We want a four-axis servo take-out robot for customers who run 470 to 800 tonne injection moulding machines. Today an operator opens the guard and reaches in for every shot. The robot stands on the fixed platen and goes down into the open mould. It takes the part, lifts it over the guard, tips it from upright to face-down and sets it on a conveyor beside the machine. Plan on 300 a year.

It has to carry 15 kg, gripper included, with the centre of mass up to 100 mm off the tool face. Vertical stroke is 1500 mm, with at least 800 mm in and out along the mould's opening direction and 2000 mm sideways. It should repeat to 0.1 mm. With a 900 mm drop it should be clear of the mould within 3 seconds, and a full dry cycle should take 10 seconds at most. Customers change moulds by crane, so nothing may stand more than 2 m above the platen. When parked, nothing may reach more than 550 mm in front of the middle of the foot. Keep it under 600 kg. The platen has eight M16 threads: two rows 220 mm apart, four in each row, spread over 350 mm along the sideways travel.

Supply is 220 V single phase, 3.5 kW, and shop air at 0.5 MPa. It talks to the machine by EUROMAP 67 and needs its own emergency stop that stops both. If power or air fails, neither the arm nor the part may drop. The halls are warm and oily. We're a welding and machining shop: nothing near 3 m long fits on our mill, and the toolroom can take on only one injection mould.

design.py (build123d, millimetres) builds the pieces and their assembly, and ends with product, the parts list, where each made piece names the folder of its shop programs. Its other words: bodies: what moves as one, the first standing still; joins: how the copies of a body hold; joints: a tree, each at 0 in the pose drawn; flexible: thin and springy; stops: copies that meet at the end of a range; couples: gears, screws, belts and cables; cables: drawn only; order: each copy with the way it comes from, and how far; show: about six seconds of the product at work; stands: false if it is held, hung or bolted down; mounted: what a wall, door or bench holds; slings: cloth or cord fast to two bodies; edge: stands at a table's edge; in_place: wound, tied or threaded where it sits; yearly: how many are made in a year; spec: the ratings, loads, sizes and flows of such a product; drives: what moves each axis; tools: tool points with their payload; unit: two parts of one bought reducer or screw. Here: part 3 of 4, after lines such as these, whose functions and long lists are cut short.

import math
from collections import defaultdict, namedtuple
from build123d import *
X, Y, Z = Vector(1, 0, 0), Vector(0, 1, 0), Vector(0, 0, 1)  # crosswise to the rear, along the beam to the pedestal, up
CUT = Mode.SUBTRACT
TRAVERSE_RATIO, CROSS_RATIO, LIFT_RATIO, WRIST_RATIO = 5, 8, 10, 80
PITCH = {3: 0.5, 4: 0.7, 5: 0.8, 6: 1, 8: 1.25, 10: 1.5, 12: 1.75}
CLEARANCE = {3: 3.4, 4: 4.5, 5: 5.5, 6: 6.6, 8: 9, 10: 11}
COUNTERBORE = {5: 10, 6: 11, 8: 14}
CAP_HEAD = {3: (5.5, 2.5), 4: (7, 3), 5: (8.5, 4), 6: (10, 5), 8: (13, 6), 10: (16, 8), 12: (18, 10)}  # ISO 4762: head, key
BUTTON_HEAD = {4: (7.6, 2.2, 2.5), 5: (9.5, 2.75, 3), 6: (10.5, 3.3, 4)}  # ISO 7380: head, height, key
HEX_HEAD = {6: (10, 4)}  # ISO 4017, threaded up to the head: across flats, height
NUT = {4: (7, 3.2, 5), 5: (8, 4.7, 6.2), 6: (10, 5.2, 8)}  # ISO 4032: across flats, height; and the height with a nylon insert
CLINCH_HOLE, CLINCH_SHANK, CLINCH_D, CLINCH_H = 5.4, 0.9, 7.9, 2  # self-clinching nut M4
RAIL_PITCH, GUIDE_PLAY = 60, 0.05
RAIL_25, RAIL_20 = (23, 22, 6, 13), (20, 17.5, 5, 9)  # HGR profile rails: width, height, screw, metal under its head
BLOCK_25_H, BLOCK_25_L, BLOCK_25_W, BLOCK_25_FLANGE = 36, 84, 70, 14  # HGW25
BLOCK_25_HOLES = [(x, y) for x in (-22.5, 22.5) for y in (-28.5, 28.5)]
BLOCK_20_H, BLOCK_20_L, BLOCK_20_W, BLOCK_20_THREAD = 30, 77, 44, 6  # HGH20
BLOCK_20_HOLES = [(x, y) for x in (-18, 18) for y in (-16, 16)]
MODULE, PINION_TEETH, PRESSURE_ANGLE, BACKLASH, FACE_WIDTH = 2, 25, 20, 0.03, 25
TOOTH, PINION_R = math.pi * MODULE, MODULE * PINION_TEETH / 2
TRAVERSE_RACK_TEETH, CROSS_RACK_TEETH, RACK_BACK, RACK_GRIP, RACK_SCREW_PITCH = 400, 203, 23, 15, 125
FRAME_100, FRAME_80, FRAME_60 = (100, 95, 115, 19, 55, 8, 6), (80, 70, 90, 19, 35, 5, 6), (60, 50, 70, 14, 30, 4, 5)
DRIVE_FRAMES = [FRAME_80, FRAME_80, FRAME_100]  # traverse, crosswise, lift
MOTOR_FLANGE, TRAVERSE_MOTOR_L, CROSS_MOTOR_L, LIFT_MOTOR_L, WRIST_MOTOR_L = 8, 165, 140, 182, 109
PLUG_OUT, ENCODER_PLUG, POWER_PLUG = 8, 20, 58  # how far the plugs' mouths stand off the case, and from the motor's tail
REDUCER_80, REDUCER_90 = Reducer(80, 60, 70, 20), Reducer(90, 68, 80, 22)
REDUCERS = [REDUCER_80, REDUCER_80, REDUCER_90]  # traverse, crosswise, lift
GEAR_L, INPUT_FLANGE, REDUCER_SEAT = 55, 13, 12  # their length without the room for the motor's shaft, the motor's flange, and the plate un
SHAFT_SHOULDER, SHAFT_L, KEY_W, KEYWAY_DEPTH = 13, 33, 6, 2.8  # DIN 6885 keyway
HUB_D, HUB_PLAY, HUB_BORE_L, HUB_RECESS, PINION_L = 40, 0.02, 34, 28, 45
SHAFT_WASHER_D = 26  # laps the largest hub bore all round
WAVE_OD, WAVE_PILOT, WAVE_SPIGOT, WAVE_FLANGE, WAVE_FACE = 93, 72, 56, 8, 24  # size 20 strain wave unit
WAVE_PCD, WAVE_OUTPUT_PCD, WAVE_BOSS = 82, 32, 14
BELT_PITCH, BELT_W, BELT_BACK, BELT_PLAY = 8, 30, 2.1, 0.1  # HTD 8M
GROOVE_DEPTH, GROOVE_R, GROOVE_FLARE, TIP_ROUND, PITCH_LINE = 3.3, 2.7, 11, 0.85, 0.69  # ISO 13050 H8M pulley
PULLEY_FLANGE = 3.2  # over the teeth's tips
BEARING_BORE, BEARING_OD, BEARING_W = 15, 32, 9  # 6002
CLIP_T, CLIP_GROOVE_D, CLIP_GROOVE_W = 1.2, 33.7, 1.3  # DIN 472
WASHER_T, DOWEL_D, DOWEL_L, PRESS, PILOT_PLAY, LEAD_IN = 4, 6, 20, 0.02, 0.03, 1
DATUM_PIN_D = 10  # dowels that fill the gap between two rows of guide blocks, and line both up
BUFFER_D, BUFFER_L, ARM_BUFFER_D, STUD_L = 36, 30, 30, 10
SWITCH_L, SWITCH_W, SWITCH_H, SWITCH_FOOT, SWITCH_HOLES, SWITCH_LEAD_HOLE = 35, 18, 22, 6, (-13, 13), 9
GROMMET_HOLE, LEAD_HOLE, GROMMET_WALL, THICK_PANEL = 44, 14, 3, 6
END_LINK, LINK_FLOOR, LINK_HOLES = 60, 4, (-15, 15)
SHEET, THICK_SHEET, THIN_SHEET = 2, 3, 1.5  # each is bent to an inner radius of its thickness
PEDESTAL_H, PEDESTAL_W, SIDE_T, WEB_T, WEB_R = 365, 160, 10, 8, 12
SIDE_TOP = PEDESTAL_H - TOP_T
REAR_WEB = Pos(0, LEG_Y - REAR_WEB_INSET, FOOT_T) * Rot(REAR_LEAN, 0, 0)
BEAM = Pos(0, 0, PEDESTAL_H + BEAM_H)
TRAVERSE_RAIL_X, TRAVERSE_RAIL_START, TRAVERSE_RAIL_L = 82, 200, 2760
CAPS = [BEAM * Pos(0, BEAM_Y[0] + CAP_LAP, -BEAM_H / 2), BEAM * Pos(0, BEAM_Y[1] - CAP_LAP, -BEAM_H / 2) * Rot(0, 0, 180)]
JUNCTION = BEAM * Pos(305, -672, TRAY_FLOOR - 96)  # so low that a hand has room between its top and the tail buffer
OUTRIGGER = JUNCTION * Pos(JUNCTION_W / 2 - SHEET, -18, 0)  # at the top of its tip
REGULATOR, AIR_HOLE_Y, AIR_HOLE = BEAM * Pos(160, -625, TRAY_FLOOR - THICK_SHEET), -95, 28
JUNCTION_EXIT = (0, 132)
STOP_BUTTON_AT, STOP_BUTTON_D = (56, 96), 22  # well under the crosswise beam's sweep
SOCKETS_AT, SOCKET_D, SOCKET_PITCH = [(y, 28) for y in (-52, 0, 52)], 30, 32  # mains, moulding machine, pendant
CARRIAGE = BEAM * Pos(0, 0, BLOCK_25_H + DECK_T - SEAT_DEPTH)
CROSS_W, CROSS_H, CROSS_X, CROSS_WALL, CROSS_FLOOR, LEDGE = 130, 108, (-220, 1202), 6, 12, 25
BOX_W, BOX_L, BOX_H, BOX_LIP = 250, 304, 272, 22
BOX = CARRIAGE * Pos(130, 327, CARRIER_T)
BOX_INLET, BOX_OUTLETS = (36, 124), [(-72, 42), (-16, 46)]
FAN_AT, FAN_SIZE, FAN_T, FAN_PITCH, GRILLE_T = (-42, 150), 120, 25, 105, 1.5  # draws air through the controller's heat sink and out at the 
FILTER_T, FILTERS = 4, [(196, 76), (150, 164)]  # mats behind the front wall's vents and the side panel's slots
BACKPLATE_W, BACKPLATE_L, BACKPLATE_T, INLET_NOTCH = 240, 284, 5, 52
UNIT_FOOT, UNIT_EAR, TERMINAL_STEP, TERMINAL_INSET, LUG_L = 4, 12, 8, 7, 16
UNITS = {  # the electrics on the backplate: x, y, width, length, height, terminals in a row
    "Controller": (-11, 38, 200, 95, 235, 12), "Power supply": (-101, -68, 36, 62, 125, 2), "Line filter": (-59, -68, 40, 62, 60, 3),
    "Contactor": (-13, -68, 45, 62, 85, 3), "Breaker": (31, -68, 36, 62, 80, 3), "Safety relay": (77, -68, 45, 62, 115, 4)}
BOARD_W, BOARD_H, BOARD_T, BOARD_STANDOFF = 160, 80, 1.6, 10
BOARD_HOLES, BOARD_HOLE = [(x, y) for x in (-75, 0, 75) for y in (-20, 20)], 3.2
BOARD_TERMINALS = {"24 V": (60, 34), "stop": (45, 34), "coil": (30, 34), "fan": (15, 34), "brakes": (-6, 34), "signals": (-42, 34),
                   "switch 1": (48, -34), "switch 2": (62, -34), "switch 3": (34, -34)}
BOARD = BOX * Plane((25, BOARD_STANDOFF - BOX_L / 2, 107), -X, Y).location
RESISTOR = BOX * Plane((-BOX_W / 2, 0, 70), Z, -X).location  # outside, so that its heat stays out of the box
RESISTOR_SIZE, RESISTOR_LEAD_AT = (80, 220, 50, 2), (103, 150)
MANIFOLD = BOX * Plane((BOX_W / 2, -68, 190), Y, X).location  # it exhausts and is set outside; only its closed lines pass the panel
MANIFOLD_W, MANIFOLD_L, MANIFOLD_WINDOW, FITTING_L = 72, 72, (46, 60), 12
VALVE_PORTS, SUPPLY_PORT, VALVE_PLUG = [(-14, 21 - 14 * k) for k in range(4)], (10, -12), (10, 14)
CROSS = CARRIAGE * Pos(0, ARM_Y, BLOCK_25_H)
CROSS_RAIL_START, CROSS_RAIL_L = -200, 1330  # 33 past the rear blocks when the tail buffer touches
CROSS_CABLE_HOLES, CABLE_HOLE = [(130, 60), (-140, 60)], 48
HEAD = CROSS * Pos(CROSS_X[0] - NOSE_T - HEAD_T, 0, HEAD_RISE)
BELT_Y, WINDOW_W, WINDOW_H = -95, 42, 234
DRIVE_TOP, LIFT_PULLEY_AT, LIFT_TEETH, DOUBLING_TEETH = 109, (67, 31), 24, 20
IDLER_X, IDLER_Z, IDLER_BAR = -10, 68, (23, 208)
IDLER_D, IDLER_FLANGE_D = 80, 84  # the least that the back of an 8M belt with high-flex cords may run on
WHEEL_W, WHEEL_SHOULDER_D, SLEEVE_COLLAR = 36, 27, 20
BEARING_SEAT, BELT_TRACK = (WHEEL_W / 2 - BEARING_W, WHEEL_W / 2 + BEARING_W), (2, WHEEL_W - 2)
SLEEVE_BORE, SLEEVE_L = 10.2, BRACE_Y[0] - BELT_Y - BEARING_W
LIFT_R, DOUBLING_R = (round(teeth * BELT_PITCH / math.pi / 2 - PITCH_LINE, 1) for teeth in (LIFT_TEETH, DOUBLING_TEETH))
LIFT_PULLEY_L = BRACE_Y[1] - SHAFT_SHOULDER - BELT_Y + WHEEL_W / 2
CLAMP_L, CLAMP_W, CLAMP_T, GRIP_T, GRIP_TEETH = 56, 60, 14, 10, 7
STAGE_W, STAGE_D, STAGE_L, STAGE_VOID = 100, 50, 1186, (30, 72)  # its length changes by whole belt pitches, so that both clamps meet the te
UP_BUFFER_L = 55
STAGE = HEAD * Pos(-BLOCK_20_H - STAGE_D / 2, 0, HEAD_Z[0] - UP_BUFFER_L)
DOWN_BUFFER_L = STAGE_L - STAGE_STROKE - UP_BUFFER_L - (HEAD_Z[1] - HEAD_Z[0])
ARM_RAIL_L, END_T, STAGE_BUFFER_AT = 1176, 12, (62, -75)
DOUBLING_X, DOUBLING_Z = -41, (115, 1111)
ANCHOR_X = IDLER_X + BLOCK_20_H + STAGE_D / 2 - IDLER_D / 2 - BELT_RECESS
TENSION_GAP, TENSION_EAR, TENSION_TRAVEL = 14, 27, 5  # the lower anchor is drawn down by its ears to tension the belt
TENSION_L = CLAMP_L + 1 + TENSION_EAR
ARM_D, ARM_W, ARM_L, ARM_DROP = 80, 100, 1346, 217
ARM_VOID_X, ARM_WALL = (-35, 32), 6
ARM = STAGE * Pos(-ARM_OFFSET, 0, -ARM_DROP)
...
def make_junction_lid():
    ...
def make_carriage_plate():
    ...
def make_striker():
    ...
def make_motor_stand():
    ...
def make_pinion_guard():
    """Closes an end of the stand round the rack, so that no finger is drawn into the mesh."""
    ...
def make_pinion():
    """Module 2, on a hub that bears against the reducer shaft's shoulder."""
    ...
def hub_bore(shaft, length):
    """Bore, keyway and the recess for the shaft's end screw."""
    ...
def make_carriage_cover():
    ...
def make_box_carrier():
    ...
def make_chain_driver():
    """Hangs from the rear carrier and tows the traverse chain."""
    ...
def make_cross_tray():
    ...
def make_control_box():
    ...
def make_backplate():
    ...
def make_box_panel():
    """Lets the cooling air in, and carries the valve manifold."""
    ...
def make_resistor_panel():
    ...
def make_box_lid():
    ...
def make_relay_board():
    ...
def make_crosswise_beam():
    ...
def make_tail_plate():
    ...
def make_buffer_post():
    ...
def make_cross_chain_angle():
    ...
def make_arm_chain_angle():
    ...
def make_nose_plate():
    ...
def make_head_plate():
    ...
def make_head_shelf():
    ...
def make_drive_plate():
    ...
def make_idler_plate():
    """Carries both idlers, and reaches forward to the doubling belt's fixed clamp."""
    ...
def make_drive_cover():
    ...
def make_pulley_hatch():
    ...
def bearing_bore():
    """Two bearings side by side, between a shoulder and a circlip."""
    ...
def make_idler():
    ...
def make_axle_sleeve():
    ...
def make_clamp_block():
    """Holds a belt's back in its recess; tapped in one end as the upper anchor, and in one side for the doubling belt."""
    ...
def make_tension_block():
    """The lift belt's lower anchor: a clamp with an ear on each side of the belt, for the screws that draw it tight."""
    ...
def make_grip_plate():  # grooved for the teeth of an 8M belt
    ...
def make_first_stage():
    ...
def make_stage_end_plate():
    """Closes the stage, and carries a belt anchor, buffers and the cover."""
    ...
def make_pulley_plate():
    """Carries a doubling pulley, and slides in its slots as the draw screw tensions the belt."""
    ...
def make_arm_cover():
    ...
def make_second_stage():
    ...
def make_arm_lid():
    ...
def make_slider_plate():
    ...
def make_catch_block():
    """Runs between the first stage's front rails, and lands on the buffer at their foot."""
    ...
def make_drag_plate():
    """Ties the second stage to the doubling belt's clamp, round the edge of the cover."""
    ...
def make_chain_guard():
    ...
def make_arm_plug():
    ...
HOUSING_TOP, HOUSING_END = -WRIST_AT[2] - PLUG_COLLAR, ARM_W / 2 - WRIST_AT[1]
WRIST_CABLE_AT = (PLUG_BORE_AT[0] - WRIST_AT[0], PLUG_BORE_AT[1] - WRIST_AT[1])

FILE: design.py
def make_wrist_housing():
    (front, rear), t = HOUSING_X, HOUSING_T
    with BuildPart() as housing:
        prism(outline((front, HOUSING_TOP), (front, HOUSING_BOTTOM, HOUSING_R[0]), (rear, HOUSING_BOTTOM, HOUSING_R[1]), (rear, HOUSING_TOP)), Y, (-t, 0))
        block(HOUSING_X, (0, HOUSING_END), (HOUSING_TOP - t, HOUSING_TOP))
        seat(WAVE_PILOT + PILOT_PLAY, at((0, 0, 0), Y), t)
        dowel_holes(WRIST, PLUG_DOWELS, DOWEL_D + PRESS, (DOWEL_L / 2 - t, DOWEL_L / 2))
        rod(PLUG_BORE, Z, (HOUSING_TOP - t, HOUSING_TOP), WRIST_CABLE_AT, mode=CUT)
        for screws in (WAVE_SCREWS, HOUSING_SCREWS):
            screws.clear(WRIST)
    return housing.part


def adapter_profiles():
    spigot, gear, motor = CAN_D - 2 * THIN_SHEET - 0.3, WAVE_SPIGOT + PILOT_PLAY, FRAME_60[1] + PILOT_PLAY
    return ([(CAN_D, 0), (CAN_D, ADAPTER_COLLAR), (spigot, ADAPTER_COLLAR), (spigot, ADAPTER_L - 1), (spigot - 2, ADAPTER_L)],
            [(gear + 1, 0), (gear, 0.5), (gear, 11), (motor, 11), (motor, ADAPTER_L - 0.5), (motor + 1, ADAPTER_L)])


def make_motor_adapter():
    outside, inside = adapter_profiles()
    with BuildPart() as adapter:
        turned(*outside, *reversed(inside))
        for screws in (WAVE_SCREWS, WRIST_MOTOR_SCREWS):
            screws.tap(ADAPTER)
        CAN_SCREWS.tap(ADAPTER)
    return adapter.part


def make_motor_can():
    t, inner = THIN_SHEET, CAN_D - 2 * THIN_SHEET
    with BuildPart() as can:
        turned((CAN_D, 0), (CAN_D, CAN_L, CAN_R + t), (0, CAN_L), (0, CAN_L - t), (inner, CAN_L - t, CAN_R), (inner, 0))
        CAN_SCREWS.bore(CAN, CLEARANCE[4], -1, t + 1)
        rod(CAN_HOLE, Y, (-CAN_D / 2 - 1, -CAN_D / 4), CAN_HOLE_AT, mode=CUT)  # cable entry
    return can.part


def make_swing_arm():
    r, span = SWING_W / 2, (-WAVE_FACE - SWING_T, -WAVE_FACE)
    with BuildPart() as arm:
        prism(outline((-TOOL_FACE, -r, 1), (0, -r), (0, r), (-TOOL_FACE, r, 1)), Y, span)
        rod(SWING_W, Y, span)
        rod(WAVE_BOSS + PILOT_PLAY, Y, span, mode=CUT)
        SWING_SCREWS.clear(WRIST, SWING_T)
        TOOL_SCREWS.clear(WRIST)
    return arm.part


def make_tool_plate():
    span, middle = (-TOOL_FACE, TOOL_T - TOOL_FACE), TOOL_L / 2 - WAVE_FACE
    with BuildPart() as plate:
        block(span, about(TOOL_L, middle), about(SWING_W))
        fillet(plate.edges().filter_by(Axis.X), 1)
        for d in set(TOOL_THREADS):
            columns = [middle + (k - 4.5) * TOOL_PITCH for k, thread in enumerate(TOOL_THREADS) if thread == d]
            rod(d, X, span, *((y, z) for y in columns for z in about(TOOL_ROWS)), mode=CUT)
        TOOL_SCREWS.tap(WRIST)
    return plate.part


# ---------------------------------------------------------------- bought parts
def make_screw(piece):
    d, length = (int(size) for size in piece.rpartition("M")[2].split("x"))
    with BuildPart() as screw:
        turned((0, -length), (d - 1, -length), (d, 0.5 - length), (d, 0), (0, 0))
        if piece.startswith("Hex"):
            flats, height = HEX_HEAD[d]
            with BuildSketch():
                RegularPolygon(flats / 2, 6, major_radius=False)
            extrude(amount=height)
        else:
            if piece.startswith("Cap"):
                (head, key), height = CAP_HEAD[d], d
                crown = [(head, 0.9 * d), (head - 0.2 * d, d)]
            else:
                head, height, key = BUTTON_HEAD[d]
                crown = [(head, 0.15 * height), (0.8 * head, 0.65 * height), (1.25 * key, height)]
            turned((0, 0), (head, 0), *crown, (0, height))
            with BuildSketch(plane(Z, height)):
                RegularPolygon(key / 2, 6, major_radius=False)
            extrude(amount=-0.55 * height, mode=CUT)
    return screw.part


def make_nut(piece):
    d = int(piece.rpartition("M")[2])
    flats, height, locked = NUT[d]
    with BuildPart() as nut:
        if piece.startswith("Clinch"):
            turned((0, -CLINCH_SHANK), (CLINCH_HOLE, -CLINCH_SHANK), (CLINCH_HOLE, 0), (CLINCH_D, 0), (CLINCH_D, CLINCH_H), (0, CLINCH_H))
        else:
            with BuildSketch():
                RegularPolygon(flats / 2, 6, major_radius=False)
            extrude(amount=height)
        if piece.startswith("Lock"):
            turned((0, height), (flats - 0.5, height), (0.8 * flats, locked), (0, locked))
        rod(d, Z, (-CLINCH_SHANK, locked), mode=CUT)
    return nut.part


def make_ring(bore, outside, height):
    with BuildPart() as ring:
        turned((bore, 0), (outside, 0), (outside, height), (bore, height))
    return ring.part


def make_circlip():
    with BuildPart() as clip:
        turned((28, 0), (CLIP_GROOVE_D - 0.05, 0), (CLIP_GROOVE_D - 0.05, CLIP_T), (28, CLIP_T))
        block((0, CLIP_GROOVE_D), about(9), (0, CLIP_T), CUT)
    return clip.part


def make_pin(d, length):
    with BuildPart() as pin:
        turned((0, 0), (d - 1, 0), (d, 0.5), (d, length - 0.5), (d - 1, length), (0, length))
    return pin.part


def rail_section(rail, play=0):
    y, h = rail[0] / 2 + play, rail[1]
    half = [(y, 0), (y, 0.3 * h + play), (y - 3, 0.42 * h + play), (y - 3, 0.6 * h - play), (y, 0.72 * h - play), (y, h - 2 + play), (y - 2, h + play)]
    return outline(*half, *((-u, v) for u, v in reversed(half)))


def make_rail(rail, length):
    with BuildPart() as bar:
        prism(rail_section(rail), X, (0, length))
        chamfer([edge for end in bar.faces().filter_by(Axis.X) for edge in end.edges()], LEAD_IN / 2)
        with Locations(*((x, 0, rail[1]) for x in rail_holes(length))):
            CounterBoreHole(CLEARANCE[rail[2]] / 2, COUNTERBORE[rail[2]] / 2, rail[1] - rail[3], rail[1])
    return bar.part


def make_flange_block(hole):
    with BuildPart() as runner:
        block(about(BLOCK_25_L), about(46), (5.5, BLOCK_25_H - 1))
        block(about(BLOCK_25_L - 26), about(BLOCK_25_W), (BLOCK_25_H - BLOCK_25_FLANGE, BLOCK_25_H))
        prism(rail_section(RAIL_25, GUIDE_PLAY), X, about(BLOCK_25_L), CUT)
        rod(hole, Z, (BLOCK_25_H - BLOCK_25_FLANGE, BLOCK_25_H), *BLOCK_25_HOLES, mode=CUT)
    return runner.part


def make_narrow_block():
    with BuildPart() as runner:
        block(about(BLOCK_20_L), about(BLOCK_20_W - 1), (4.6, BLOCK_20_H - 1))
        block(about(BLOCK_20_L - 26), about(BLOCK_20_W), (4.6, BLOCK_20_H))
        prism(rail_section(RAIL_20, GUIDE_PLAY), X, about(BLOCK_20_L), CUT)
        rod(5, Z, (BLOCK_20_H - BLOCK_20_THREAD, BLOCK_20_H), *BLOCK_20_HOLES, mode=CUT)
    return runner.part


def make_rack(count):
    """Along x from the middle of a gap, with its pitch line on y = 0."""
    lean, root, length = math.tan(math.radians(PRESSURE_ANGLE)), -1.25 * MODULE, count * TOOTH
    teeth = [((k + 0.5) * TOOTH + side * (TOOTH / 4 - y * lean), y) for k in range(count) for side, y in ((-1, root), (-1, MODULE), (1, MODULE), (1, root))]
    with BuildPart() as rack:
        prism(outline((length, root), (length, -RACK_BACK), (0, -RACK_BACK), (0, root), *teeth), Z, (0, FACE_WIDTH))
        with Locations(*((*p, FACE_WIDTH) for p in rack_holes(count))):
            CounterBoreHole(CLEARANCE[6] / 2, COUNTERBORE[6] / 2, FACE_WIDTH - RACK_GRIP, FACE_WIDTH)
    return rack.part


def rotor_profile(frame, length, play=0):
    """Shaft, magnets, and the tail that carries the brake's disc and the encoder."""
    d, core = frame[3] + 2 * play, 0.5 * frame[0] + 10 * play
    return [(0, -frame[4]), (d, -frame[4]), (d, 16 - play), (core, 16 - play), (core, 0.55 * length + play), (d - 4, 0.55 * length + play),
            (d - 4, length - 22 - play), (core - 4, length - 22 - play), (core - 4, length - 19 + play), (0, length - 19 + play)]


def make_motor(frame, length):
    """The case, from its flange on z = 0, with its two plugs toward -y."""
    size, pilot, pcd, _, _, screw, _ = frame
    with BuildPart() as motor:
        with BuildSketch():
            RectangleRounded(size, size, 0.1 * size)
        extrude(amount=length - 0.3 * size)
        with BuildSketch(plane(Z, length - 0.3 * size)):
            RectangleRounded(size - 3, size - 3, 0.2 * size)
        extrude(amount=0.3 * size)
        fillet(motor.edges().group_by(Axis.Z)[-1], 3)
        with BuildSketch(plane(Z, MOTOR_FLANGE)):
            with PolarLocations(pcd / 2 + 6, 4, 45):
                SlotOverall(24 + screw - 2, 2 * screw + 2)
        extrude(amount=length, mode=CUT)
        rod(pilot, Z, (-3, 0))
        for x, z in plug_spots(length):
            block(about(16, x), (-size / 2 - PLUG_OUT - 4, 2 - size / 2), (z, z + 16))
        rod(CLEARANCE[screw], Z, (0, MOTOR_FLANGE), *circle_of(pcd, 4, 45), mode=CUT)
        turned(*rotor_profile(frame, length, GUIDE_PLAY), mode=CUT)
    return motor.part


def plug_spots(length):
    """Power and encoder plug: x, and z of the mouth that looks toward the flange."""
    return [(-9, length - POWER_PLUG), (9, length - ENCODER_PLUG - 6)]


def make_rotor(frame, length):
    with BuildPart() as rotor:
        turned(*rotor_profile(frame, length))
        block((0, frame[3] / 2 + 2), about(frame[6]), (2 - frame[4], -8))
    return rotor.part


def carrier_profile(play=0):
    return [(0, -SHAFT_SHOULDER), (30 + 2 * play, -SHAFT_SHOULDER), (30 + 2 * play, 20 - play), (60 + 2 * play, 20 - play), (60 + 2 * play, 40 + play), (0, 40 + play)]


def sun_profile(frame, play=0):
    start, end = 40.5 - 10 * play, reducer_length(frame) - 5
    return [(0, start), (16 + 2 * play, start), (16 + 2 * play, 48 - play), (44 + 2 * play, 48 - play),
            (44 + 2 * play, 56 + play), (34 + 2 * play, 56 + play), (34 + 2 * play, end), (0, end)]


def make_reducer(reducer, frame):
    """The case, from its mounting face on z = 0: gear housing, neck and the flange for a motor of this frame."""
    (size, pilot, pcd, _, _, screw, _), length = frame, reducer_length(frame)
    with BuildPart() as case:
        for width, z, height in ((reducer.width, 0, 45), (size, length - INPUT_FLANGE, INPUT_FLANGE)):
            with BuildSketch(plane(Z, z)):
                RectangleRounded(width, width, 6)
            extrude(amount=height)
        rod(reducer.width - 18, Z, (45, length - INPUT_FLANGE))
        rod(reducer.pilot, Z, (-4, 0))
        rod(pilot + 0.05, Z, (length - 5, length), mode=CUT)
        for profile in (carrier_profile(GUIDE_PLAY), sun_profile(frame, GUIDE_PLAY)):
            turned(*profile, mode=CUT)
        rod(6, Z, (0, 16), *circle_of(reducer.pcd, 4, 45), mode=CUT)
        rod(screw, Z, (length - INPUT_FLANGE, length), *circle_of(pcd, 4, 45), mode=CUT)
    return case.part


def make_reducer_output(reducer):
    """Planet carrier and keyed shaft, from the shaft's shoulder on z = 0."""
    with BuildPart() as output:
        turned(*((d, -SHAFT_SHOULDER - z) for d, z in carrier_profile()))
        turned((0, 0), (reducer.shaft, 0), (reducer.shaft, SHAFT_L - 1), (reducer.shaft - 2, SHAFT_L), (0, SHAFT_L))
        block((0, reducer.shaft / 2 + KEYWAY_DEPTH - 0.3), about(KEY_W - 0.04), (3, SHAFT_L - 3))
        rod(8, Z, (SHAFT_L - 20, SHAFT_L), mode=CUT)
    return output.part


def motor_socket(frame, face):
    rod(frame[3] + 0.02, Z, (face - frame[4] - 0.5, face), mode=CUT)
    block((0, frame[3] / 2 + 2.2), about(frame[6] + 0.04), (face - frame[4], face), CUT)


def make_reducer_input(frame):
    with BuildPart() as sun:
        turned(*sun_profile(frame))
        motor_socket(frame, reducer_length(frame))
    return sun.part


def flexspline_profile(play=0):
    """The output flange with its crossed-roller race, and the cup behind it."""
    return [(0, -WAVE_FACE), (54 + 2 * play, -WAVE_FACE), (54 + 2 * play, -14 - play), (60 + 2 * play, -14 - play),
            (60 + 2 * play, -7 + play), (50 + 2 * play, -7 + play), (50 + 2 * play, 16 + play), (0, 16 + play)]


def make_wave_case():
    with BuildPart() as case:
        turned((0, -18), (WAVE_PILOT - 1, -18), (WAVE_PILOT, -17.5), (WAVE_PILOT, 0), (WAVE_OD, 0), (WAVE_OD, WAVE_FLANGE), (WAVE_SPIGOT, WAVE_FLANGE), (WAVE_SPIGOT, 18), (0, 18))
        turned(*flexspline_profile(GUIDE_PLAY), mode=CUT)
        rod(30, Z, (16, 18), mode=CUT)
        rod(CLEARANCE[5], Z, (0, WAVE_FLANGE), *circle_of(WAVE_PCD, 6, 30), mode=CUT)
    return case.part


def make_flexspline():
    with BuildPart() as output:
        turned(*flexspline_profile())
        rod(WAVE_BOSS, Z, (-WAVE_FACE - 5, -WAVE_FACE))
        rod(48, Z, (3.9, 16), mode=CUT)
        rod(6, Z, (-WAVE_FACE, 11 - WAVE_FACE), *circle_of(WAVE_OUTPUT_PCD, 8), mode=CUT)
    return output.part


def make_wave_generator():
    with BuildPart() as cam:
        turned((0, 4), (47.9, 4), (47.9, 15.9), (26, 15.9), (26, 26), (0, 26))
        motor_socket(FRAME_60, WAVE_FLANGE + ADAPTER_L)
    return cam.part


def toothed_wheel(radius, teeth):
    """A stock HTD 8M pulley between its two flanges: round-bottomed grooves with flared flanks and rounded tips."""
    flare = math.radians(GROOVE_FLARE)
    x, y = radius - GROOVE_DEPTH + GROOVE_R * (1 - math.sin(flare)), GROOVE_R * math.cos(flare)
    mouth = y + (radius + 1 - x) * math.tan(flare)
    with BuildSketch() as groove:
        with BuildLine():
            Polyline((x, y), (radius + 1, mouth), (radius + 1, -mouth), (x, -y))
            ThreePointArc((x, y), (radius - GROOVE_DEPTH, 0), (x, -y))
        make_face()
    with BuildPart() as wheel:
        with BuildSketch(plane(Z, BELT_TRACK[0])) as rim:
            Circle(radius)
            with PolarLocations(0, teeth):
                add(groove.sketch, mode=CUT)
            fillet([tip for tip in rim.vertices() if math.hypot(tip.X, tip.Y) > radius - 0.1], TIP_ROUND)
        extrude(amount=BELT_TRACK[1] - BELT_TRACK[0])
        for span in ((0, BELT_TRACK[0]), (BELT_TRACK[1], WHEEL_W)):
            rod(2 * (radius + PULLEY_FLANGE), Z, span)
    return wheel.part


def make_lift_pulley():
    hub = LIFT_PULLEY_L - WHEEL_W
    with BuildPart() as pulley:
        turned((0, 0), (HUB_D - 2, 0), (HUB_D, 1), (HUB_D, hub), (0, hub))
        add(Pos(0, 0, hub) * toothed_wheel(LIFT_R, LIFT_TEETH))
        hub_bore(REDUCER_90.shaft, LIFT_PULLEY_L)
    return pulley.part


def make_doubling_pulley():
    with BuildPart() as pulley:
        add(toothed_wheel(DOUBLING_R, DOUBLING_TEETH))
        bearing_bore()
    return pulley.part


def make_lift_belt():
    start, end, back = TENSION_GAP + TENSION_L - CLAMP_L, STAGE_L - 0.5, BELT_PLAY + BELT_BACK
    tooth = [(BELT_PLAY, -2.9), (-1.6, -2.4), (-3.2, -0.9), (-3.2, 0.9), (-1.6, 2.4), (BELT_PLAY, 2.9)]
    teeth = [(x, middle + z) for middle in range(start + BELT_PITCH // 2, STAGE_L, BELT_PITCH) for x, z in tooth]
    with BuildPart() as belt:
        prism(outline((BELT_PLAY, end), (back, end), (back, start), (BELT_PLAY, start), *teeth), Y, about(BELT_W))
    return belt.part


def make_lift_belt_loop():
    small, large = IDLER_D / 2 + BELT_PLAY + BELT_BACK / 2, LIFT_R + BELT_PLAY + BELT_BACK / 2
    pulley, strands = Vector(*LIFT_PULLEY_AT), []
    with BuildPart() as loop:
        with BuildSketch(plane(Y, -BELT_W / 2)):
            with BuildLine():
                for side in (1, -1):
                    idler = Vector(IDLER_X, side * IDLER_Z)
                    span = pulley - idler
                    toward = span.normalized().rotate(Axis.Z, -side * math.degrees(math.acos((small + large) / span.length)))
                    leave, meet = idler + toward * small, pulley - toward * large
                    RadiusArc(idler + Vector(-small, 0).rotate(Axis.Z, side * 24), leave, -side * small)
                    Line(leave, meet)
                    strands.append(meet)
                ThreePointArc(strands[0], pulley + X * large, strands[1])
            trace(line_width=BELT_BACK)
        extrude(amount=BELT_W, dir=Y)
    return loop.part


def make_doubling_belt():
    span, inner = DOUBLING_Z[1] - DOUBLING_Z[0], 2 * (DOUBLING_R + BELT_PLAY)
    with BuildPart() as belt:
        with BuildSketch(plane(Y, -BELT_W / 2)):
            with Locations((0, span / 2)):
                SlotCenterToCenter(span, inner + 2 * BELT_BACK, rotation=90)
                SlotCenterToCenter(span, inner, rotation=90, mode=CUT)
        extrude(amount=BELT_W, dir=Y)
    return belt.part


def make_chain(width, height, radius, moving, fixed):
    """A drag chain about the middle of its bend: two side bands with cross bars, and an end link on each run."""
    def band(thickness):
        with BuildSketch() as run:
            Circle(radius + thickness / 2)
            Circle(radius - thickness / 2, mode=CUT)
            Rectangle(2 * radius, 4 * radius, align=(Align.MAX, Align.CENTER), mode=CUT)
            for length, z in ((moving, radius), (fixed, -radius)):
                with Locations((-length / 2, z)):
                    Rectangle(length, thickness)
        return run.sketch

    pitch, inside = 36, width - 10
    links = [Pos(-k * pitch, 0, z) for length, z in ((moving, radius), (fixed, -radius)) for k in range(int((length - END_LINK - 12) / pitch) + 1)]
    links += [Rot(0, angle, 0) * Pos(0, 0, radius) for angle in range(30, 180, 30)]
    with BuildPart() as chain:
        prism(band(height), Y, about(width))
        prism(band(height - 2 * LINK_FLOOR), Y, about(inside), CUT)
        with Locations(*links):
            Box(14, inside, height + 4, mode=CUT)
            Box(5, width, height / 2.5, mode=CUT)
        for length, z in ((moving, radius), (fixed, -radius)):
            block((-length, END_LINK - 10 - length), about(inside), (z, z + height / 2), CUT)
            rod(CLEARANCE[5], Z, (z - height / 2, z), *((END_LINK / 2 - length, y) for y in LINK_HOLES), mode=CUT)
    return chain.part


def make_buffer(d, length):
    with BuildPart() as buffer:
        turned((0, -STUD_L), (8, -STUD_L), (8, 0), (d, 0), (d, length, 5), (0, length))
    return buffer.part


def make_switch():
    with BuildPart() as switch:
        block(about(SWITCH_L), about(SWITCH_W), (0, SWITCH_FOOT))
        block(about(17), about(SWITCH_W), (0, SWITCH_H))
        rod(CLEARANCE[4], Z, (0, SWITCH_FOOT), *((x, 0) for x in SWITCH_HOLES), mode=CUT)
    return switch.part


def make_grommet(hole, panel):
    bore, rim = hole - 2 * GROMMET_WALL, hole + 2
    with BuildPart() as grommet:
        turned((bore, -2), (rim, -2), (rim, 0), (hole, 0), (hole, panel), (rim, panel), (rim - 2, panel + 2), (bore, panel + 2))
    return grommet.part


def make_unit(width, length, height, poles, fins=False):
    """A panel-mounted unit on its foot, with a row of terminals along each end of its top."""
    with BuildPart() as unit:
        block(about(width), about(length + 2 * UNIT_EAR), (0, UNIT_FOOT))
        block(about(width), about(length), (0, height - TERMINAL_STEP))
        block(about(width), about(length - 4 * TERMINAL_INSET), (0, height))
        with Locations((0, 0, height - TERMINAL_STEP)), GridLocations(width / poles, length - 2 * TERMINAL_INSET, poles, 2):
            Cylinder(3, 6, mode=CUT)
        if fins:
            with Locations((0, length / 2, height / 2 - 10)), GridLocations(10, 0, int(width / 10) - 1, 1):
                Box(5, 24, height - 60, mode=CUT)
        rod(CLEARANCE[4], Z, (0, UNIT_FOOT), *unit_holes(width, length), mode=CUT)
    return unit.part


def make_valve_manifold():
    """Four valves and two ejectors with their silencers on a base, whose fittings and plug point into the box."""
    with BuildPart() as manifold:
        block(about(MANIFOLD_W), about(MANIFOLD_L + 2 * UNIT_EAR), (0, UNIT_FOOT))
        block(about(MANIFOLD_W), about(MANIFOLD_L), (0, 24))
        for _, y in VALVE_PORTS:
            block((-MANIFOLD_W / 2, 6), about(12, y), (24, 52))
        for y in about(30):
            block((10, MANIFOLD_W / 2), about(20, y), (24, 48))
        rod(14, Z, (48, 66), *((23, y) for y in about(30)))
        for d, spots in ((10, VALVE_PORTS), (16, [SUPPLY_PORT]), (12, [VALVE_PLUG])):
            rod(d, Z, (-FITTING_L, 0), *spots)
        rod(CLEARANCE[4], Z, (0, UNIT_FOOT), *unit_holes(MANIFOLD_W, MANIFOLD_L), mode=CUT)
    return manifold.part


def make_earth_lug():
    with BuildPart() as lug:
        rod(8, Z, (0, 1))
        block((0, LUG_L), about(4), (0, 1))
        rod(4.4, X, (LUG_L - 8, LUG_L), (0, 2.5))
        rod(4.3, Z, (0, 1), mode=CUT)
    return lug.part


def make_fan():
    with BuildPart() as fan:
        with BuildSketch():
            RectangleRounded(FAN_SIZE, FAN_SIZE, 4)
            Circle(FAN_SIZE / 2 - 2, mode=CUT)
            Circle(0.2 * FAN_SIZE)
            with PolarLocations(FAN_SIZE / 3, 7):
                Rectangle(FAN_SIZE / 3 - 2, 3)
            with GridLocations(FAN_PITCH, FAN_PITCH, 2, 2):
                Circle(CLEARANCE[4] / 2, mode=CUT)
        extrude(amount=FAN_T)
    return fan.part


def make_fan_grille():
    with BuildPart() as grille:
        with BuildSketch():
            for r in range(FAN_SIZE // 2 - 2, 10, -7):
                Circle(r)
                Circle(r - GRILLE_T, mode=CUT)
            for angle in (-45, 45):
                Rectangle(FAN_PITCH * math.sqrt(2), GRILLE_T, rotation=angle)
            with GridLocations(FAN_PITCH, FAN_PITCH, 2, 2):
                Circle(4)
                Circle(CLEARANCE[4] / 2, mode=CUT)
        extrude(amount=GRILLE_T)
    return grille.part


def make_filter(width, height):
    with BuildPart() as mat:
        with BuildSketch():
            RectangleRounded(width, height, 4)
            with Locations(*filter_holes(width, height)):
                Circle(CLEARANCE[4] / 2, mode=CUT)
        extrude(amount=FILTER_T)
    return mat.part


def make_socket():
    with BuildPart() as socket:
        with BuildSketch():
            RectangleRounded(SOCKET_PITCH + 10, SOCKET_PITCH + 10, 4)
            with GridLocations(SOCKET_PITCH, SOCKET_PITCH, 2, 2):
                Circle(CLEARANCE[4] / 2, mode=CUT)
        extrude(amount=3)
        rod(SOCKET_D, Z, (-16, 18))
        rod(SOCKET_D - 5, Z, (6, 18), mode=CUT)
        block(about(3), (10, 13), (6, 18))  # the key that clocks the plug
    return socket.part


def make_stop_button():
    with BuildPart() as button:
        turned((0, -40), (STOP_BUTTON_D - 2, -40), (STOP_BUTTON_D - 2, -14), (STOP_BUTTON_D, -14), (STOP_BUTTON_D, 0), (30, 0), (30, 8), (20, 8), (20, 16), (40, 16), (40, 28, 8), (0, 28))
    return button.part


def make_regulator():
    with BuildPart() as regulator:
        block((-24, 20), about(90), (-3, 0))
        block((-24, -20), about(44), (-70, 0))
        block((-20, 22), about(42), (-74, -42))
        rod(28, Z, (-42, -12))  # knob
        rod(36, Z, (-130, -74))  # bowl and its drain
        rod(10, Z, (-142, -130))
        rod(30, X, (22, 36), (0, -58))  # gauge
        rod(16, Y, about(58), (0, -58))
        REGULATOR_SCREWS.clear(REGULATOR)
    return regulator.part


def make_air_ports():
    with BuildPart() as ports:
        block(about(60), about(44), (0, 4))
        spots = [(x, 0) for x in AIR_PORTS_X]
        rod(10, Z, (-ARM_WALL - 2, 12), *spots)
        rod(4, Z, (-ARM_WALL - 2, 12), *spots, mode=CUT)
        AIR_PORT_SCREWS.clear(AIR_PORTS)
    return ports.part


def screws_of(piece):
    screw = make_screw(piece)
    return [place * screw for place in SCREW_PLACES[piece]]


def nuts_of(piece):
    return copies(make_nut(piece), NUT_PLACES[piece])


def copies(piece, places):
    return [place * piece for place in places]


if __name__ == "__main__":
    assembly = Compound(children=[
        # Frame
        Pos(0, 0, 0) * make_foot_plate(),  # Foot plate-1
        *copies(make_pedestal_side(), [Pos(-PEDESTAL_W / 2, 0, 0), Pos(PEDESTAL_W / 2 - SIDE_T, 0, 0)]),  # Pedestal side
        Pos(0, 0, 0) * make_front_web(),  # Front web-1
        REAR_WEB * make_rear_web(),  # Rear web-1
        Pos(0, 0, SIDE_TOP) * make_top_plate(),  # Top plate-1
        OUTRIGGER * make_outrigger(),  # Outrigger-1
        BEAM * make_traverse_beam(),  # Traverse beam-1
        *copies(make_datum_button(), DATUM_BUTTONS),  # Datum button
        *copies(make_end_cap(), CAPS),  # End cap
        *copies(make_rail(RAIL_25, TRAVERSE_RAIL_L), TRAVERSE_RAILS),  # Traverse rail
        TRAVERSE_RACK * make_rack(TRAVERSE_RACK_TEETH),  # Traverse rack-1
        *copies(make_stop_bracket(), STOPS),  # Stop bracket
        *copies(make_buffer(BUFFER_D, BUFFER_L), BUFFERS),  # Buffer
        BEAM * make_chain_tray(),  # Chain tray-1
        BEAM * make_chain_hood(),  # Chain hood-1
        *copies(make_ring(CLEARANCE[6], 12, SPACER_L), [place * Pos(0, 0, -CHEEK_SCREWS.grip) for place in CHEEK_SCREWS.places]),  # Spacer
        JUNCTION * make_junction_box(),  # Junction box-1
        JUNCTION * make_junction_lid(),  # Junction lid-1
        SOCKETS[0] * make_socket(),  # Mains inlet-1
        SOCKETS[1] * make_socket(),  # Machine socket-1
        SOCKETS[2] * make_socket(),  # Pendant socket-1
        STOP_BUTTON * make_stop_button(),  # Stop button-1
        STOP_BUTTON * Pos(0, 0, -SHEET - 6) * make_ring(STOP_BUTTON_D, 30, 6),  # Ring nut-1
        REGULATOR * make_regulator(),  # Filter regulator-1
        *copies(make_grommet(GROMMET_HOLE, SHEET), GROMMETS),  # Grommet
        *copies(make_grommet(CABLE_HOLE, THICK_PANEL), WALL_GROMMETS),  # Wall grommet
        CAN_GROMMET * make_grommet(CAN_HOLE, THICK_PANEL),  # Can grommet-1
        AIR_GROMMET * make_grommet(AIR_HOLE, THICK_SHEET),  # Tube grommet-1
        *copies(make_earth_lug(), EARTH_LUGS),  # Earth lug
        # Carriage
        CARRIAGE * make_carriage_plate(),  # Carriage plate-1
        *copies(make_flange_block(8), TRAVERSE_BLOCKS),  # Traverse block
        *copies(make_flange_block(7), CROSS_BLOCKS),  # Crosswise block
        STRIKER * make_striker(),  # Striker-1
        STAND * make_motor_stand(),  # Motor stand-1
        *copies(make_pinion_guard(), PINION_GUARDS),  # Pinion guard
        CARRIAGE * make_carriage_cover(),  # Carriage cover-1
        *copies(make_switch(), SWITCHES),  # Home switch
        *copies(make_box_carrier(), CARRIERS),  # Box carrier
        TRAVERSE_END * make_chain_driver(),  # Chain driver-1
        TRAVERSE_BEND * make_chain(*TRAVERSE_CHAIN),  # Traverse chain-1
        CARRIAGE * make_cross_tray(),  # Cross tray-1
        # Drives
        DRIVES[0] * make_reducer(REDUCER_80, FRAME_80),  # Traverse reducer-1
        OUTPUTS[0] * make_reducer_output(REDUCER_80),  # Traverse reducer output-1
        DRIVES[0] * make_reducer_input(FRAME_80),  # Traverse reducer input-1
        MOTORS[0] * make_motor(FRAME_80, TRAVERSE_MOTOR_L),  # Traverse motor-1
        MOTORS[0] * make_rotor(FRAME_80, TRAVERSE_MOTOR_L),  # Traverse rotor-1
        DRIVES[1] * make_reducer(REDUCER_80, FRAME_80),  # Crosswise reducer-1
        OUTPUTS[1] * make_reducer_output(REDUCER_80),  # Crosswise reducer output-1
        DRIVES[1] * make_reducer_input(FRAME_80),  # Crosswise reducer input-1
        MOTORS[1] * make_motor(FRAME_80, CROSS_MOTOR_L),  # Crosswise motor-1
        MOTORS[1] * make_rotor(FRAME_80, CROSS_MOTOR_L),  # Crosswise rotor-1
        DRIVES[2] * make_reducer(REDUCER_90, FRAME_100),  # Lift reducer-1
        OUTPUTS[2] * make_reducer_output(REDUCER_90),  # Lift reducer output-1
        DRIVES[2] * make_reducer_input(FRAME_100),  # Lift reducer input-1
        MOTORS[2] * make_motor(FRAME_100, LIFT_MOTOR_L),  # Lift motor-1
        MOTORS[2] * make_rotor(FRAME_100, LIFT_MOTOR_L),  # Lift rotor-1

        *copies(make_pinion(), OUTPUTS[:2]),  # Pinion
        OUTPUTS[2] * make_lift_pulley(),  # Lift pulley-1
        *copies(make_ring(8.4, SHAFT_WASHER_D, WASHER_T), [output * Pos(0, 0, HUB_BORE_L) for output in OUTPUTS]),  # Shaft washer
        # Control box
        BOX * make_control_box(),  # Control box-1
        BACKPLATE * make_backplate(),  # Backplate-1
        BOX_PANELS[0] * make_box_panel(),  # Box panel-1
        BOX_PANELS[1] * make_resistor_panel(),  # Resistor panel-1
        BOX * Pos(0, 0, BOX_H) * make_box_lid(),  # Box lid-1
        UNIT_PLACES["Controller"] * make_unit(*UNITS["Controller"][2:], fins=True),  # Controller-1
        UNIT_PLACES["Power supply"] * make_unit(*UNITS["Power supply"][2:]),  # Power supply-1
        UNIT_PLACES["Line filter"] * make_unit(*UNITS["Line filter"][2:]),  # Line filter-1
        UNIT_PLACES["Contactor"] * make_unit(*UNITS["Contactor"][2:]),  # Contactor-1
        UNIT_PLACES["Breaker"] * make_unit(*UNITS["Breaker"][2:]),  # Breaker-1
        UNIT_PLACES["Safety relay"] * make_unit(*UNITS["Safety relay"][2:]),  # Safety relay-1
        MANIFOLD * make_valve_manifold(),  # Valve manifold-1
        RESISTOR * make_unit(*RESISTOR_SIZE),  # Braking resistor-1
        LEAD_GROMMET * make_grommet(LEAD_HOLE, SHEET),  # Lead grommet-1
        FAN * make_fan(),  # Fan-1
        FAN * Pos(0, 0, FAN_T) * make_fan_grille(),  # Fan grille-1
        FILTER_PLACES[0] * make_filter(*FILTERS[0]),  # Front filter-1
        FILTER_PLACES[1] * make_filter(*FILTERS[1]),  # Side filter-1
        BOARD * make_relay_board(),  # Relay board-1
        *copies(make_ring(3, 4.2, BOARD_STANDOFF), [BOARD * Pos(*spot, -BOARD_STANDOFF) for spot in BOARD_HOLES]),  # Standoff
        # Crosswise beam and head
        CROSS * make_crosswise_beam(),  # Crosswise beam-1
        *copies(make_rail(RAIL_25, CROSS_RAIL_L), CROSS_RAILS),  # Crosswise rail
        CROSS_RACK * make_rack(CROSS_RACK_TEETH),  # Crosswise rack-1
        CROSS * Pos(CROSS_X[1], 0, 0) * make_tail_plate(),  # Tail plate-1
        *copies(make_buffer_post(), POSTS),  # Buffer post
        CROSS_END * make_cross_chain_angle(),  # Cross chain angle-1
        CROSS_BEND * make_chain(*CROSS_CHAIN),  # Crosswise chain-1
        HEAD * make_nose_plate(),  # Nose plate-1
        HEAD * make_head_plate(),  # Head plate-1
        HEAD * make_head_shelf(),  # Head shelf-1
        HEAD * make_drive_plate(),  # Drive plate-1
        HEAD * make_idler_plate(),  # Idler plate-1
        HEAD * make_drive_cover(),  # Drive cover-1
        HEAD * make_pulley_hatch(),  # Pulley hatch-1
        *copies(make_narrow_block(), [*HEAD_BLOCKS, *ARM_BLOCKS]),  # Arm block
        # Belts and their wheels
        *copies(make_idler(), WHEELS[:2]),  # Idler
        *copies(make_doubling_pulley(), WHEELS[2:]),  # Doubling pulley
        *copies(make_axle_sleeve(), AXLES),  # Axle sleeve
        *copies(make_ring(BEARING_BORE, 20.4, BEARING_W), BEARINGS),  # Inner ring
        *copies(make_ring(21, BEARING_OD, BEARING_W), BEARINGS),  # Outer ring
        *copies(make_circlip(), [wheel * Pos(0, 0, WHEEL_W / 2 + BEARING_W + 0.05) for wheel in WHEELS]),  # Circlip
        *copies(make_ring(10.5, 20, WASHER_T), [axle * Pos(0, 0, SLEEVE_L + 2 * BEARING_W) for axle in AXLES]),  # Axle washer
        CLAMPS[0] * make_tension_block(),  # Tension block-1
        *copies(make_clamp_block(), CLAMPS[1:]),  # Clamp block
        *copies(make_grip_plate(), CLAMPS),  # Grip plate
        STAGE * Pos(ANCHOR_X, BELT_Y, 0) * make_lift_belt(),  # Lift belt-1
        HEAD * Pos(0, BELT_Y, 0) * make_lift_belt_loop(),  # Lift belt loop-1
        STAGE * Pos(DOUBLING_X, BELT_Y, DOUBLING_Z[0]) * make_doubling_belt(),  # Doubling belt-1
        # Stages
        STAGE * make_first_stage(),  # First stage-1
        *copies(make_rail(RAIL_20, ARM_RAIL_L), ARM_RAILS),  # Arm rail
        *copies(make_stage_end_plate(), END_PLATES),  # Stage end plate
        ARM_BUFFERS[0] * make_buffer(ARM_BUFFER_D, UP_BUFFER_L),  # Up buffer-1
        *copies(make_buffer(ARM_BUFFER_D, DOWN_BUFFER_L), ARM_BUFFERS[1:]),  # Down buffer
        *copies(make_pulley_plate(), PULLEY_PLATES),  # Pulley plate
        STAGE * make_arm_cover(),  # Arm cover-1
        ARM * make_second_stage(),  # Second stage-1
        ARM * Pos(0, 0, ARM_L) * make_arm_lid(),  # Arm lid-1
        SLIDER * make_slider_plate(),  # Slider plate-1
        CATCH * make_catch_block(),  # Catch block-1
        DRAG * make_drag_plate(),  # Drag plate-1
        DRAG * at((DRAG_X + DOG_DEPTH, -DRAG_T / 2, 0), -X) * make_pin(DOG_D, DOG_L),  # Dog pin-1
        GUARD * make_chain_guard(),  # Chain guard-1
        ARM_END * make_arm_chain_angle(),  # Arm chain angle-1
        ARM_BEND * make_chain(*ARM_CHAIN),  # Arm chain-1
        AIR_PORTS * make_air_ports(),  # Air ports-1
        TOOL_SOCKET * make_socket(),  # Tool socket-1
        # Wrist
        ARM * make_arm_plug(),  # Arm plug-1
        WRIST * make_wrist_housing(),  # Wrist housing-1
        WRIST_DRIVE * make_wave_case(),  # Wave gear case-1
        WRIST_DRIVE * make_flexspline(),  # Flexspline-1
        WRIST_DRIVE * make_wave_generator(),  # Wave generator-1
        ADAPTER * make_motor_adapter(),  # Motor adapter-1
        WRIST_MOTOR * make_motor(FRAME_60, WRIST_MOTOR_L),  # Wrist motor-1
        WRIST_MOTOR * make_rotor(FRAME_60, WRIST_MOTOR_L),  # Wrist rotor-1
        CAN * make_motor_can(),  # Motor can-1
        WRIST * make_swing_arm(),  # Swing arm-1
        WRIST * make_tool_plate(),  # Tool plate-1
        *copies(make_pin(DOWEL_D, DOWEL_L), [*HEAD_DOWELS, *PLUG_DOWELS, *NOSE_DOWELS]),  # Dowel
        *copies(make_pin(DATUM_PIN_D, DOWEL_L), [*DECK_PINS, *HEAD_PINS, *SLIDER_PINS]),  # Datum pin
        # Nuts and screws
        *nuts_of("Clinch nut M4"),  # Clinch nut M4
        *nuts_of("Lock nut M4"),  # Lock nut M4
        *nuts_of("Lock nut M5"),  # Lock nut M5
        *nuts_of("Hex nut M6"),  # Hex nut M6
        *screws_of("Button screw M4x8"),  # Button screw M4x8
        *screws_of("Button screw M4x10"),  # Button screw M4x10
        *screws_of("Button screw M4x12"),  # Button screw M4x12
        *screws_of("Button screw M4x35"),  # Button screw M4x35
        *screws_of("Button screw M5x10"),  # Button screw M5x10
        *screws_of("Button screw M5x12"),  # Button screw M5x12
        *screws_of("Button screw M5x14"),  # Button screw M5x14
        *screws_of("Button screw M6x12"),  # Button screw M6x12
        *screws_of("Button screw M6x16"),  # Button screw M6x16
        *screws_of("Button screw M6x20"),  # Button screw M6x20
        *screws_of("Cap screw M3x6"),  # Cap screw M3x6
        *screws_of("Cap screw M4x12"),  # Cap screw M4x12
        *screws_of("Cap screw M4x16"),  # Cap screw M4x16
        *screws_of("Cap screw M5x10"),  # Cap screw M5x10
        *screws_of("Cap screw M5x12"),  # Cap screw M5x12
        *screws_of("Cap screw M5x20"),  # Cap screw M5x20
        *screws_of("Cap screw M5x25"),  # Cap screw M5x25
        *screws_of("Cap screw M5x30"),  # Cap screw M5x30
        *screws_of("Cap screw M6x12"),  # Cap screw M6x12
        *screws_of("Cap screw M6x16"),  # Cap screw M6x16
        *screws_of("Cap screw M6x20"),  # Cap screw M6x20
        *screws_of("Cap screw M6x25"),  # Cap screw M6x25
        *screws_of("Cap screw M6x30"),  # Cap screw M6x30
        *screws_of("Cap screw M6x35"),  # Cap screw M6x35
        *screws_of("Cap screw M6x50"),  # Cap screw M6x50
        *screws_of("Cap screw M6x60"),  # Cap screw M6x60
        *screws_of("Cap screw M6x90"),  # Cap screw M6x90
        *screws_of("Cap screw M8x20"),  # Cap screw M8x20
        *screws_of("Cap screw M8x25"),  # Cap screw M8x25
        *screws_of("Cap screw M8x30"),  # Cap screw M8x30
        *screws_of("Cap screw M10x12"),  # Cap screw M10x12
        *screws_of("Cap screw M10x40"),  # Cap screw M10x40
        *screws_of("Cap screw M10x55"),  # Cap screw M10x55
        *screws_of("Cap screw M12x16"),  # Cap screw M12x16
        *screws_of("Hex screw M6x40"),  # Hex screw M6x40
    ])

# ---------------------------------------------------------------- product
WHITE, BLACK, GREY, DARK = "#f4f2f2 paint", "#1c1c1e paint", "#a9adb3 paint", "#3a3b3f paint"
PLATE, SHEET_STEEL, ALUMINIUM, PROFILE = "mild steel S235", "steel DC01", "aluminium 6061-T6", "aluminium 6063-T6"


def made(material, finish, *names):
    return {name: {"folder": name.lower().replace(" ", "_"), "material": material, "finish": finish} for name in names}


def bought(name, finish, material, grams, *threads):
    return {"bought": name, "finish": finish, "material": material, "grams": grams, **({"threads": sum(threads, [])} if threads else {})}


def threads(d, spots, start, end, male=False, pitch=None):
    return [{"male": male, "d": d, "pitch": pitch or PITCH[d], "from": [*spot, start], "to": [*spot, end]} for spot in spots]


def servo_drive(k, axis, motor, motor_grams, ratio, rating, grams):
    size, frame = REDUCERS[k], DRIVE_FRAMES[k]
    reducer = f"planetary reducer, {size.width} frame, {ratio}:1, {rating}, {size.shaft} mm keyed shaft, with flange for {frame[0]} frame motors"
    length = reducer_length(frame)
    holes = threads(6, circle_of(size.pcd, 4, 45), 0, 16), threads(frame[5], circle_of(frame[2], 4, 45), length, length - INPUT_FLANGE)
    return {
        f"{axis} motor": bought(motor, BLACK, ALUMINIUM, 0.7 * motor_grams), f"{axis} rotor": bought(motor, "steel", "steel C45", 0.3 * motor_grams),
        f"{axis} reducer": bought(reducer, "aluminium", ALUMINIUM, grams[0], *holes),
        f"{axis} reducer output": bought(reducer, "steel", "steel C45", grams[1], threads(8, [(0, 0)], SHAFT_L, SHAFT_L - 20)),
        f"{axis} reducer input": bought(reducer, "steel", "steel C45", grams[2])}


def rack_piece(teeth):
    return bought(f"gear rack, module {MODULE}, 25 x 25, hardened and ground, cut to {teeth} teeth", "blackened steel", "steel C45", 27.5 * teeth)


def buffer_piece(d, length, grams):
    return bought(f"polyurethane buffer {d} x {length} with M8 stud", "black rubber", "TPU", grams, threads(8, [(0, 0)], 0, -STUD_L, True))


def chain_piece(chain, grams):
    length = round(math.pi * chain[2] + sum(chain[3:]), -1)
    return bought(f"drag chain {chain[0]} x {chain[1]}, bend radius {chain[2]}, {length:.0f} long, with strain relief in its end links", "black plastic", "PA6-GF30", grams)


def grommet_piece(hole, panel, grams):
    return bought(f"rubber grommet for a {hole} hole, panel to {panel}", "black rubber", "rubber EPDM", grams)


def socket_piece(name):
    return bought(f"{name}, round, keyed, flange 42", "zinc", "zinc", 70)


def some(piece, *numbers):
    return [f"{piece}-{number}" for number in numbers]


def one(*pieces):
    return [f"{piece}-1" for piece in pieces]


def names_of(*jobs):
    return [name for screws in jobs for name in screws.names + screws.nuts]


def xyz(vector):
    return [round(value, 3) for value in vector]


def put(names, way=None, travel=60):
    return {"put": names, **({"from": xyz(way), "travel": travel} if way is not None else {})}


def drive_in(*jobs, travel=0):
    """One step for each way that these screws go in, and then one for each way that their lock nuts go on."""
    steps, nuts = defaultdict(list), defaultdict(list)
    for screws in jobs:
        for k, place in enumerate(screws.places):
            steps[tuple(xyz(Plane(place).z_dir)), travel or screws.length + 10].append(screws.names[k])
            if screws.nut == "Lock":
                nuts[tuple(xyz(-Plane(place).z_dir)), 10].append(screws.nuts[k])
    return [put(names, way, far) for (way, far), names in (*steps.items(), *nuts.items())]


def press_in(*jobs, part=slice(None)):
    """Clinch nuts go into the back of their sheet before it is fitted."""
    return [put(screws.nuts[part], -Plane(screws.places[part][0]).z_dir, 5) for screws in jobs]


def group(name, way, travel, *steps):
    """Built aside, then put in as one."""
    return [{"group": name, "steps": list(steps)}, put([f"@{name}"], way, travel)]


def drive_steps(k, axis, wheel):
    """Reducer, wheel and motor of one slide: the wheel passes through the reducer's seat."""
    out = Plane(DRIVES[k]).z_dir
    reducer = put(one(f"{axis} reducer", f"{axis} reducer output", f"{axis} reducer input"))
    screws = drive_in(REDUCER_SCREWS[k])
    if DRIVES[k] is CROSS_DRIVE:  # these come in by the open ends of the stand
        screws = [{"put": [name], "path": [[0, 0, -27], [2 * x, 0, 0]]} for name, (x, _) in zip(REDUCER_SCREWS[k].names, circle_of(REDUCER_80.pcd, 4, 45))]
    return [*group(f"{axis.lower()} reducer", out, 90, reducer, put([wheel], -out, 45), put(some("Shaft washer", k + 1), -out, 30), *drive_in(SHAFT_SCREWS[k])),
            *screws, put(one(f"{axis} motor", f"{axis} rotor"), out, 50), *drive_in(MOTOR_SCREWS[k])]


def wheel_steps(k, wheel):
    rings = [put(some("Inner ring", n) + some("Outer ring", n), -Y, 40) for n in (2 * k + 1, 2 * k + 2)]
    return [*group(f"wheel {k + 1}", -Y, 50, put([wheel]), *rings, put(some("Circlip", k + 1), -Y, 20), put(some("Axle sleeve", k + 1), Y, 60)),
            put(some("Axle washer", k + 1), -Y, 20), *drive_in(AXLE_SCREWS[k])]


def post_steps(k):
    """The buffer covers the screws in the post's foot, so it comes last."""
    screws = [name for job in (POST_SCREWS, POST_FOOT_SCREWS) for name in job.names[2 * k:2 * k + 2]]
    return [put(some("Buffer post", k + 1), -Z, 30), put(screws, -Z, 70), put(some("Buffer", k + 3), Plane(POSTS[k]).x_dir, 20)]


def axle_parts(k):
    return [*some("Axle sleeve", k + 1), *some("Inner ring", 2 * k + 1, 2 * k + 2), *some("Axle washer", k + 1), *AXLE_SCREWS[k].names]


def wheel_parts(k, wheel):
    return [wheel, *some("Outer ring", 2 * k + 1, 2 * k + 2), *some("Circlip", k + 1)]


def clamp_parts(k):
    return [CLAMP_NAMES[k], *some("Grip plate", k + 1), *GRIP_SCREWS[k].names]


def hinge(name, on, place, axis):
    return {"name": name, "type": "hinge", "on": on, "moves": name, "at": xyz(place.position), "axis": xyz(axis)}


def slide(name, on, moves, place, axis, stroke):
    return {"name": name, "type": "slide", "on": on, "moves": moves, "at": xyz(place.position), "axis": xyz(axis), "range": [0, stroke]}


def geared(rotor, wheel, ratio, axis):
    return {"follows": rotor, "drive": wheel, "ratio": ratio, "between": one(f"{axis} reducer input", f"{axis} reducer output"), "unit": True}


def turns_per_mm(teeth, pitch):
    return 360 / (teeth * pitch)


WRIST_SERVO = "AC servo motor 220 V 200 W, 60 frame, with 24 V brake of 1.3 N m and absolute encoder"
WAVE_GEAR = f"strain wave gear unit, size 20, {WRIST_RATIO}:1, with crossed-roller bearing"
LIFT_BELT = f"open toothed belt HTD 8M, {BELT_W} wide, polyurethane with high-flex steel cords"
WHEEL_NAMES = [*some("Idler", 1, 2), *some("Doubling pulley", 1, 2)]
CLAMP_NAMES = [*one("Tension block"), *some("Clamp block", 1, 2, 3)]
PANEL_NAMES = one("Box panel", "Resistor panel")
DECK_PIN_NAMES, HEAD_PIN_NAMES, SLIDER_PIN_NAMES = (some("Datum pin", *range(first, first + 4)) for first in (1, 5, 9))
DOUBLING_BELT_L = 2 * (DOUBLING_Z[1] - DOUBLING_Z[0]) + DOUBLING_TEETH * BELT_PITCH
STANDOFFS = some("Standoff", *range(1, len(BOARD_HOLES) + 1))
BUTTON_NAMES = some("Datum button", *range(1, len(DATUM_BUTTONS) + 1))
WHEEL_BODIES = ["lower idler", "upper idler", "lower pulley", "upper pulley"]
SOCKET_NAMES = one("Mains inlet", "Machine socket", "Pendant socket")
PANEL_NUTS = [slice(0, 2), slice(2, 4)]  # each side panel's share of a row of screws
TOOL_POINT = WRIST * Pos(-TOOL_FACE, TOOL_L / 2 - WAVE_FACE, 0)


# ---------------------------------------------------------------- cables and tubes
def on(body, datum, *points):
    """Corners of a cable's way on one body; a fourth number is the radius of the bend there."""
    return [(body, (datum * Pos(*point[:3])).position, point[3] if len(point) > 3 else 0) for point in points]


def in_box(*points):
    return on("carriage", BOX, *points)


def round_chain(bend, chain, body):
    r = chain[2]
    return on(body, bend, (r, 0, -r, r), (r, 0, r, r))


def lane(loom, wide, a, b):
    """One cable's way in a loom: a to the side of its middle."""
    runs = [(q[1] - p[1]).normalized() for p, q in zip(loom, loom[1:])]
    offset = wide * a + runs[0].cross(wide) * b
    way = [(loom[0][0], loom[0][1] + offset, 0)]
    for (body, point, r), before, after in zip(loom[1:], runs, [*runs[1:], runs[-1]]):
        mitre = (before + after).normalized()
        way.append((body, point + offset - before * (offset.dot(mitre) / before.dot(mitre)), r and r - offset.dot(after)))
        offset -= mitre * (2 * offset.dot(mitre))
    return way


def cable(d, finish, *ways):
    """Straight from corner to corner, and bent to a little over three diameters at each."""
    corners = sum(ways, [])
    runs = [(q[1] - p[1]).normalized() for p, q in zip(corners, corners[1:])]
    through = [(*corners[0][:2], runs[0])]
    for (body, point, r), before, after in zip(corners[1:], runs, runs[1:]):
        reach = (r or 3.1 * d) * math.tan(math.radians(before.get_angle(after)) / 2)
        for spot, run in ((point - before * reach, before), (point + after * reach, after)):
            if (spot - through[-1][1]).length > 1:
                through.append((body, spot, run))
    through.append((*corners[-1][:2], runs[-1]))
    return {"d": d, "finish": finish, "through": [[body, xyz(spot), xyz(run)] for body, spot, run in through]}


def terminal(unit, row, pole, rise):
    """From a unit's terminal (row -1 in front, 1 behind) straight up to a height in the box."""
    x, y, width, length, height, poles = UNITS[unit]
    spot = (x + (pole - (poles - 1) / 2) * width / poles, y + row * (length / 2 - TERMINAL_INSET))
    return in_box((*spot, SHEET + BACKPLATE_T + height - TERMINAL_STEP), (*spot, rise))


def board_terminal(name, reach):
    x, y = BOARD_TERMINALS[name]
    mouth = y + math.copysign(5, y)
    return on("carriage", BOARD, (x, mouth, BOARD_T + 4), (x, mouth + math.copysign(reach, y), BOARD_T + 4))


def plug(body, motor, frame, length, k, reach):
    """Into a motor's power (0) or encoder (1) plug, from so far in front of it."""
    x, z = plug_spots(length)[k]
    return on(body, motor, (x, -frame[0] / 2 - PLUG_OUT, z - reach), (x, -frame[0] / 2 - PLUG_OUT, z))


def lead(d, start, end, finish="#2a2c30 rubber"):
    return cable(d, finish, start, end[::-1])


POWER, SIGNAL, AIR, EARTH = "black rubber", "#2a2c30 rubber", "#1f2a38 plastic", "#8fb321 plastic"
RISER_Y, FLOOR_RUN = -111, 5.5  # looms rise behind the box's front wall, and lie this high over the carriage plate
ARM_DROP_X = 50  # the arm's loom drops behind the nose plate
TRAVERSE_LOOM = [
    *on("frame", JUNCTION, (-7, *JUNCTION_EXIT), (within(JUNCTION, TRAVERSE_BEND).X, *JUNCTION_EXIT)), *on("frame", TRAVERSE_BEND, (-TRAVERSE_CHAIN[4] - 10, 0, -TRAVERSE_CHAIN[2])),
    *round_chain(TRAVERSE_BEND, TRAVERSE_CHAIN, "frame"), *in_box((*BOX_INLET, within(BOX, TRAVERSE_END).Z + TRAVERSE_CHAIN[1] / 2), (*BOX_INLET, 280))]
OUTLET_LOOMS = [in_box((x, RISER_Y, top), (x, RISER_Y, z), (x, -BOX_L / 2 - out, z)) for (x, z), top, out in zip(BOX_OUTLETS, (275, 275), (22, 35))]
